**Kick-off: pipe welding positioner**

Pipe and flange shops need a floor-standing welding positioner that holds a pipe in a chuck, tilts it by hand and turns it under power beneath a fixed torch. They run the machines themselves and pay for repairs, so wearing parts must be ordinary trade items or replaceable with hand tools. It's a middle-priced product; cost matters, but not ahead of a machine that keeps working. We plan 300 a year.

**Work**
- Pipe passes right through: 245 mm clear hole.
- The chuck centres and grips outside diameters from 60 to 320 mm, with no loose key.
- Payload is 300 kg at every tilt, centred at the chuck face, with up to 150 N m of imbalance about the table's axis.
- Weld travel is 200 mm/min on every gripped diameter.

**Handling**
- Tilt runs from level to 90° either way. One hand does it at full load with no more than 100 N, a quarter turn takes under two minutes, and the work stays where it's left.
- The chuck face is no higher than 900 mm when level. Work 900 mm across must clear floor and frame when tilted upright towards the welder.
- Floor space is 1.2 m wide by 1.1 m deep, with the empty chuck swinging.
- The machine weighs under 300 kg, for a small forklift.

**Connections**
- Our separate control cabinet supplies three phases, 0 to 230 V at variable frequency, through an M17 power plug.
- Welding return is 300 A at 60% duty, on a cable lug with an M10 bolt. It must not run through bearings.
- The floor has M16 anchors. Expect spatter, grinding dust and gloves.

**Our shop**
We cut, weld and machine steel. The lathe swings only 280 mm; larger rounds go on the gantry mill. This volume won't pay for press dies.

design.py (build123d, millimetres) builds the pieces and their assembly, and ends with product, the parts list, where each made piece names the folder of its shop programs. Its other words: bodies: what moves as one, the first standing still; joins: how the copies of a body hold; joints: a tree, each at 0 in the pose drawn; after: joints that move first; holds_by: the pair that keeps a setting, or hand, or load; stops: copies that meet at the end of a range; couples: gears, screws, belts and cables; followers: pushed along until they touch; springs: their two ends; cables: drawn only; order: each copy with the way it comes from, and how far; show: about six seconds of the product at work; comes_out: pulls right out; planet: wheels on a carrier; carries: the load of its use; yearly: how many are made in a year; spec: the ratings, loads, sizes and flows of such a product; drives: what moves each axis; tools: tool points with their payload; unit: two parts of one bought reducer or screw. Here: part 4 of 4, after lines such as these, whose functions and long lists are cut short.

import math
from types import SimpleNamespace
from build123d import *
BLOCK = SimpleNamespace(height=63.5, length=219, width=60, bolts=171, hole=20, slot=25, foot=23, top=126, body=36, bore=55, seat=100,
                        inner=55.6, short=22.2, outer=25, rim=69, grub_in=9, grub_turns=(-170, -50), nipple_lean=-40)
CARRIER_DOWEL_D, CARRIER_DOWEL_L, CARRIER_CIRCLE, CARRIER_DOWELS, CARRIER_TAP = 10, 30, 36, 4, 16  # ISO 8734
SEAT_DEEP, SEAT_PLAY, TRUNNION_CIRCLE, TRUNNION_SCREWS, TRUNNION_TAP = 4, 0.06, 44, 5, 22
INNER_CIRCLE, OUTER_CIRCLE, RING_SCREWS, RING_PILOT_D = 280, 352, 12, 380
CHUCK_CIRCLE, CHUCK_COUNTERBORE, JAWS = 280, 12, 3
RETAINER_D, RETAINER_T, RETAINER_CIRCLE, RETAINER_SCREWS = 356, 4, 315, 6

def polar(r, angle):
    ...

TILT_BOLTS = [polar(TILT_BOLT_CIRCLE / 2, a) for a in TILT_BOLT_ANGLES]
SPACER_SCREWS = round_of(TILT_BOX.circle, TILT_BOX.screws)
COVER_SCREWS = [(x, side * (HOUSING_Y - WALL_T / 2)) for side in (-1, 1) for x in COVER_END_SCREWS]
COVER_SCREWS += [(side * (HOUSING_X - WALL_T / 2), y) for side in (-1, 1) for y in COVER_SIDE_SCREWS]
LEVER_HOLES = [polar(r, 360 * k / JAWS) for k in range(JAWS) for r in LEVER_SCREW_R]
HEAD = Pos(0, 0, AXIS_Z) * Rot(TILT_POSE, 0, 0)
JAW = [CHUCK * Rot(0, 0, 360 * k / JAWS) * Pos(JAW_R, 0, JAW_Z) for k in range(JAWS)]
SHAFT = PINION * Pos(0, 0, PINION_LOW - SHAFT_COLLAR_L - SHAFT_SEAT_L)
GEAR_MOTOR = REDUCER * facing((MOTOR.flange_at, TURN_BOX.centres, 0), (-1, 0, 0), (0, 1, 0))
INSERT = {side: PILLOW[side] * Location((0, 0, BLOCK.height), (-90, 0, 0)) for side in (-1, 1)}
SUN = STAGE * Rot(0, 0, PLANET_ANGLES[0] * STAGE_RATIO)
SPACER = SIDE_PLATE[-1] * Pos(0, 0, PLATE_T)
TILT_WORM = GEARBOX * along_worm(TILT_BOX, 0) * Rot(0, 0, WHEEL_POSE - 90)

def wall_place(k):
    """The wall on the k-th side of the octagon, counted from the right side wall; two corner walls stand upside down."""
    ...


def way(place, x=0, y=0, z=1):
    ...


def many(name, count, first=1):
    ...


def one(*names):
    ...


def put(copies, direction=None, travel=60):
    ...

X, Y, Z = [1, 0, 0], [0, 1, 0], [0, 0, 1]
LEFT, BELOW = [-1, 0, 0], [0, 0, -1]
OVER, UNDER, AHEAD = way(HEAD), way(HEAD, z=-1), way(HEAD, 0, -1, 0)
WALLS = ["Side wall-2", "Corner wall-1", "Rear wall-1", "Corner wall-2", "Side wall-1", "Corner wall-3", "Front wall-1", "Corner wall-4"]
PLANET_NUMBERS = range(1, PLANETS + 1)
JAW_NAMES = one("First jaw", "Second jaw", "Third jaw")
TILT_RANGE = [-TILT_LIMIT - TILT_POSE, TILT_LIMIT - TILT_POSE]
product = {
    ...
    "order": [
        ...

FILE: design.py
        {"group": "head", "steps": [
            put("Deck-1"), put("Liner-1", UNDER),
            *[put(wall, way(wall_place(k), 0, -1, 0)) for k, wall in enumerate(WALLS)],
            put(many("Rib", 2), UNDER, 150), put(many("Doubler", 2), UNDER, 150), put("Stop bar-1", X), put("Guard half-1", OVER), put("Hatch guard-1", OVER), put("Deck screw-1", OVER),
            {"group": "gear trunnion", "steps": [put("Gear trunnion-1"), put("Trunnion dowel-1", X), put(many("Carrier dowel", CARRIER_DOWELS), LEFT)]},
            put("@gear trunnion", LEFT), put(many("Trunnion screw", TRUNNION_SCREWS), X),
            {"group": "lock trunnion", "steps": [put("Lock trunnion-1"), put("Trunnion dowel-2", LEFT)]},
            put("@lock trunnion", X), put(many("Trunnion screw", TRUNNION_SCREWS, TRUNNION_SCREWS + 1), LEFT),
            put(one("Slewing inner ring", "Slewing gear ring", "Slewing balls") + many("Slewing seal", 2), OVER, 100), put(many("Ring screw", RING_SCREWS), OVER, 80),
            put("Grease nipple-1", UNDER, 130),
            {"group": "drive", "steps": [
                put(one("Reducer case", "Reducer cap", "Reducer wheel", "Reducer worm")), put("Drive plate-1", OVER), put(many("Reducer screw", 4), OVER),
                put(one("Gearhead", "Gearhead shaft", "Motor stator", "Motor rotor", "Motor cowl"), way(GEAR_MOTOR, z=-1)), put(many("Motor screw", 4), way(GEAR_MOTOR, z=-1), 140),
                {"group": "shaft", "steps": [put("Pinion shaft-1"), put(many("Shaft key", 2), way(SHAFT, 1, 0, 0), 20)]},
                put("@shaft", OVER, 110), put("End washer-1", UNDER), put("Spring washer-1", UNDER), put("End screw-1", UNDER)]},
            put("@drive", UNDER, 200), put(many("Drive washer", 4), UNDER, 130), put(many("Drive screw", 4), UNDER, 150),
            put("Pinion-1", OVER, 80), put("End washer-2", OVER), put("Spring washer-2", OVER), put("End screw-2", OVER), put("Hatch-1", LEFT), put(many("Hatch screw", 2), LEFT),
            put(one("Terminal strip", "Strip terminals"), UNDER, 130), put(many("Strip screw", 2), UNDER, 130),
            put("Earth lug-1", UNDER, 130), put("Earth washer-1", UNDER, 130), put("Earth screw-1", UNDER, 130),
            {"group": "housing inlet", "steps": [put(["Socket shell-2", "Socket insert-2", "Socket pins-2"]), put("Socket plate-2", UNDER), put("Socket nut-2", UNDER)]},
            put("@housing inlet", UNDER), put("Socket washer-3", UNDER), put("Socket screw-3", UNDER),
            put("Cover-1", UNDER), put(many("Cover washer", len(COVER_SCREWS)), UNDER), put(many("Cover screw", len(COVER_SCREWS)), UNDER),
            put(one("Pillow block", "Pillow outer ring", "Pillow inner ring", "Nipple cap"), LEFT, 220),
            put([f"{name}-2" for name in ("Pillow block", "Pillow outer ring", "Pillow inner ring", "Nipple cap")], X, 120),
            *[put(f"Grub screw-{2 * s + k + 1}", way(INSERT[2 * s - 1], *polar(1, a), 0), 15) for s in (0, 1) for k, a in enumerate(BLOCK.grub_turns)]]},
        put("@head", Z, 200), put(many("Block washer", 4), Z, 130), put(many("Block screw", 4), Z, 160),
        put("Lock plate-1", X), put(many("Plate washer", 4, 5), X), put(many("Plate screw", 4, 5), X), put(one("Lock screw", "Lock tip"), Z),
        put("Planet carrier-1", LEFT), put("Carrier screw-1", LEFT),
        *[{"group": f"planet {k}", "steps": [put(f"Planet-{k}"), put(f"Planet bush-{k}", LEFT)]} for k in PLANET_NUMBERS],
        *[put(f"@planet {k}", LEFT) for k in PLANET_NUMBERS],
        {"group": "sun", "steps": [put("Sun shaft-1"), put("Sun sleeve-1", LEFT), put("Trunnion key-1", way(SUN, 1, 0, 0), 20)]}, put("@sun", LEFT),
        {"group": "gearbox", "steps": [
            put(one("Tilt gearbox case", "Tilt gearbox cap", "Tilt worm wheel", "Tilt worm")),
            {"group": "spacer", "steps": [put("Gearbox spacer-1"), put("Mount tube-1", LEFT), put("Crank guard-1", LEFT), put("Mount flange-1", LEFT), put(many("Spacer dowel", 2), X)]},
            put("@spacer", X),
            # each comes in from the side, between the crank guard and the mount's flange
            *[{"put": [f"Spacer screw-{k + 1}"], "path": [way(SPACER, z=-30), way(SPACER, 6 * x, 6 * y, -30)]} for k, (x, y) in enumerate(SPACER_SCREWS)],
            put("Gearbox plate-1", X),
            put(many("Gearbox washer", len(TILT_BOLTS)), X), put(many("Gearbox bolt", len(TILT_BOLTS)), X), put("Wheel key-1", way(TILT_WORM, 1, 0, 0), 20)]},
        put("@gearbox", LEFT, 280), put(many("Plate washer", 4), LEFT), put(many("Plate screw", 4), LEFT),
        put(one("Handwheel", "Crank handle"), Y), put("End washer-3", Y), put("Spring washer-3", Y), put("Wheel screw-1", Y),
        {"group": "brush", "steps": [
            put("Spring bracket-1"), put("Spring guide-1", OVER, 110), put("Guide screw-1", UNDER), put("Brush holder-1", AHEAD), put("Insulator-1", way(HEAD, 0, 1, 0)),
            put(many("Holder screw", 2), way(HEAD, 0, 1, 0)), put("Brush spring-1", OVER, 110), put("Brush-1", OVER, 80)]},
        put("@brush", AHEAD), put(many("Insulator washer", 2), AHEAD), put(many("Insulator screw", 2), AHEAD), put("Return lug-1", AHEAD),  # the lug is crimped on the brush's leads
        put("Table-1", OVER), put(many("Table screw", RING_SCREWS), OVER),
        {"group": "chuck", "steps": [
            put("Chuck body-1"), put("Oiler-1", OVER),
            *[put(name, way(JAW[k], 1, 0, 0), 200) for k, name in enumerate(JAW_NAMES)],
            put("Scroll-1", UNDER), put("Retaining ring-1", UNDER), put(many("Retainer screw", RETAINER_SCREWS), UNDER),
            put(many("Lever", JAWS), UNDER), put(many("Lever screw", len(LEVER_HOLES)), UNDER)]},
        put("@chuck", OVER), put(many("Chuck screw", JAWS), OVER, 100),
        {"group": "socket", "steps": [put(one("Socket shell", "Socket insert", "Socket pins")), put("Socket plate-1", LEFT), put("Socket nut-1", LEFT)]},
        put("@socket", LEFT), put(many("Socket washer", 2), LEFT), put(many("Socket screw", 2), LEFT), put("Socket cap-1", LEFT), put(one("Plug", "Plug nut"), UNDER),
        *[put(f"Bond {name}-{k}", side) for k, side in ((1, LEFT), (2, UNDER)) for name in ("lug", "washer", "screw")],
        {"put": many("Cable tie", 2), "path": [[0, -20, 0], [60, 0, 0]]},
    ],
    "show": [
        {"move": {"scroll": -720}, "seconds": 1.2},
        {"move": {"lock": 360}, "seconds": 0.4},
        {"move": {"tilt": TILT_RANGE[0] + 1}, "seconds": 1.8},
        {"move": {"lock": 0}, "seconds": 0.4},
        {"move": {"rotation": 360}, "seconds": 3, "steady": True},
    ],
    "carries": [{"on": ["Chuck body-1"], "newtons": 2940}],
    "spec": {
        "grams": 279000,
        "volts": 230, "watts": 60,
        # 200 N m on the levers gives this at each greased jaw. The hard points bite with a friction of 0.4: 3240 N along a pipe, and 185 N m round one of 114 mm.
        "work": [{"drive": "scroll", "by": "arm", "out": "jaw 1", "travel": 150, "newtons": 2700}],
        "loads": [{"joint": "rotation", "newton_metres": 150}, {"joint": "tilt", "newton_metres": 730}],  # the tilt's: the upright head with its full payload
    },
}
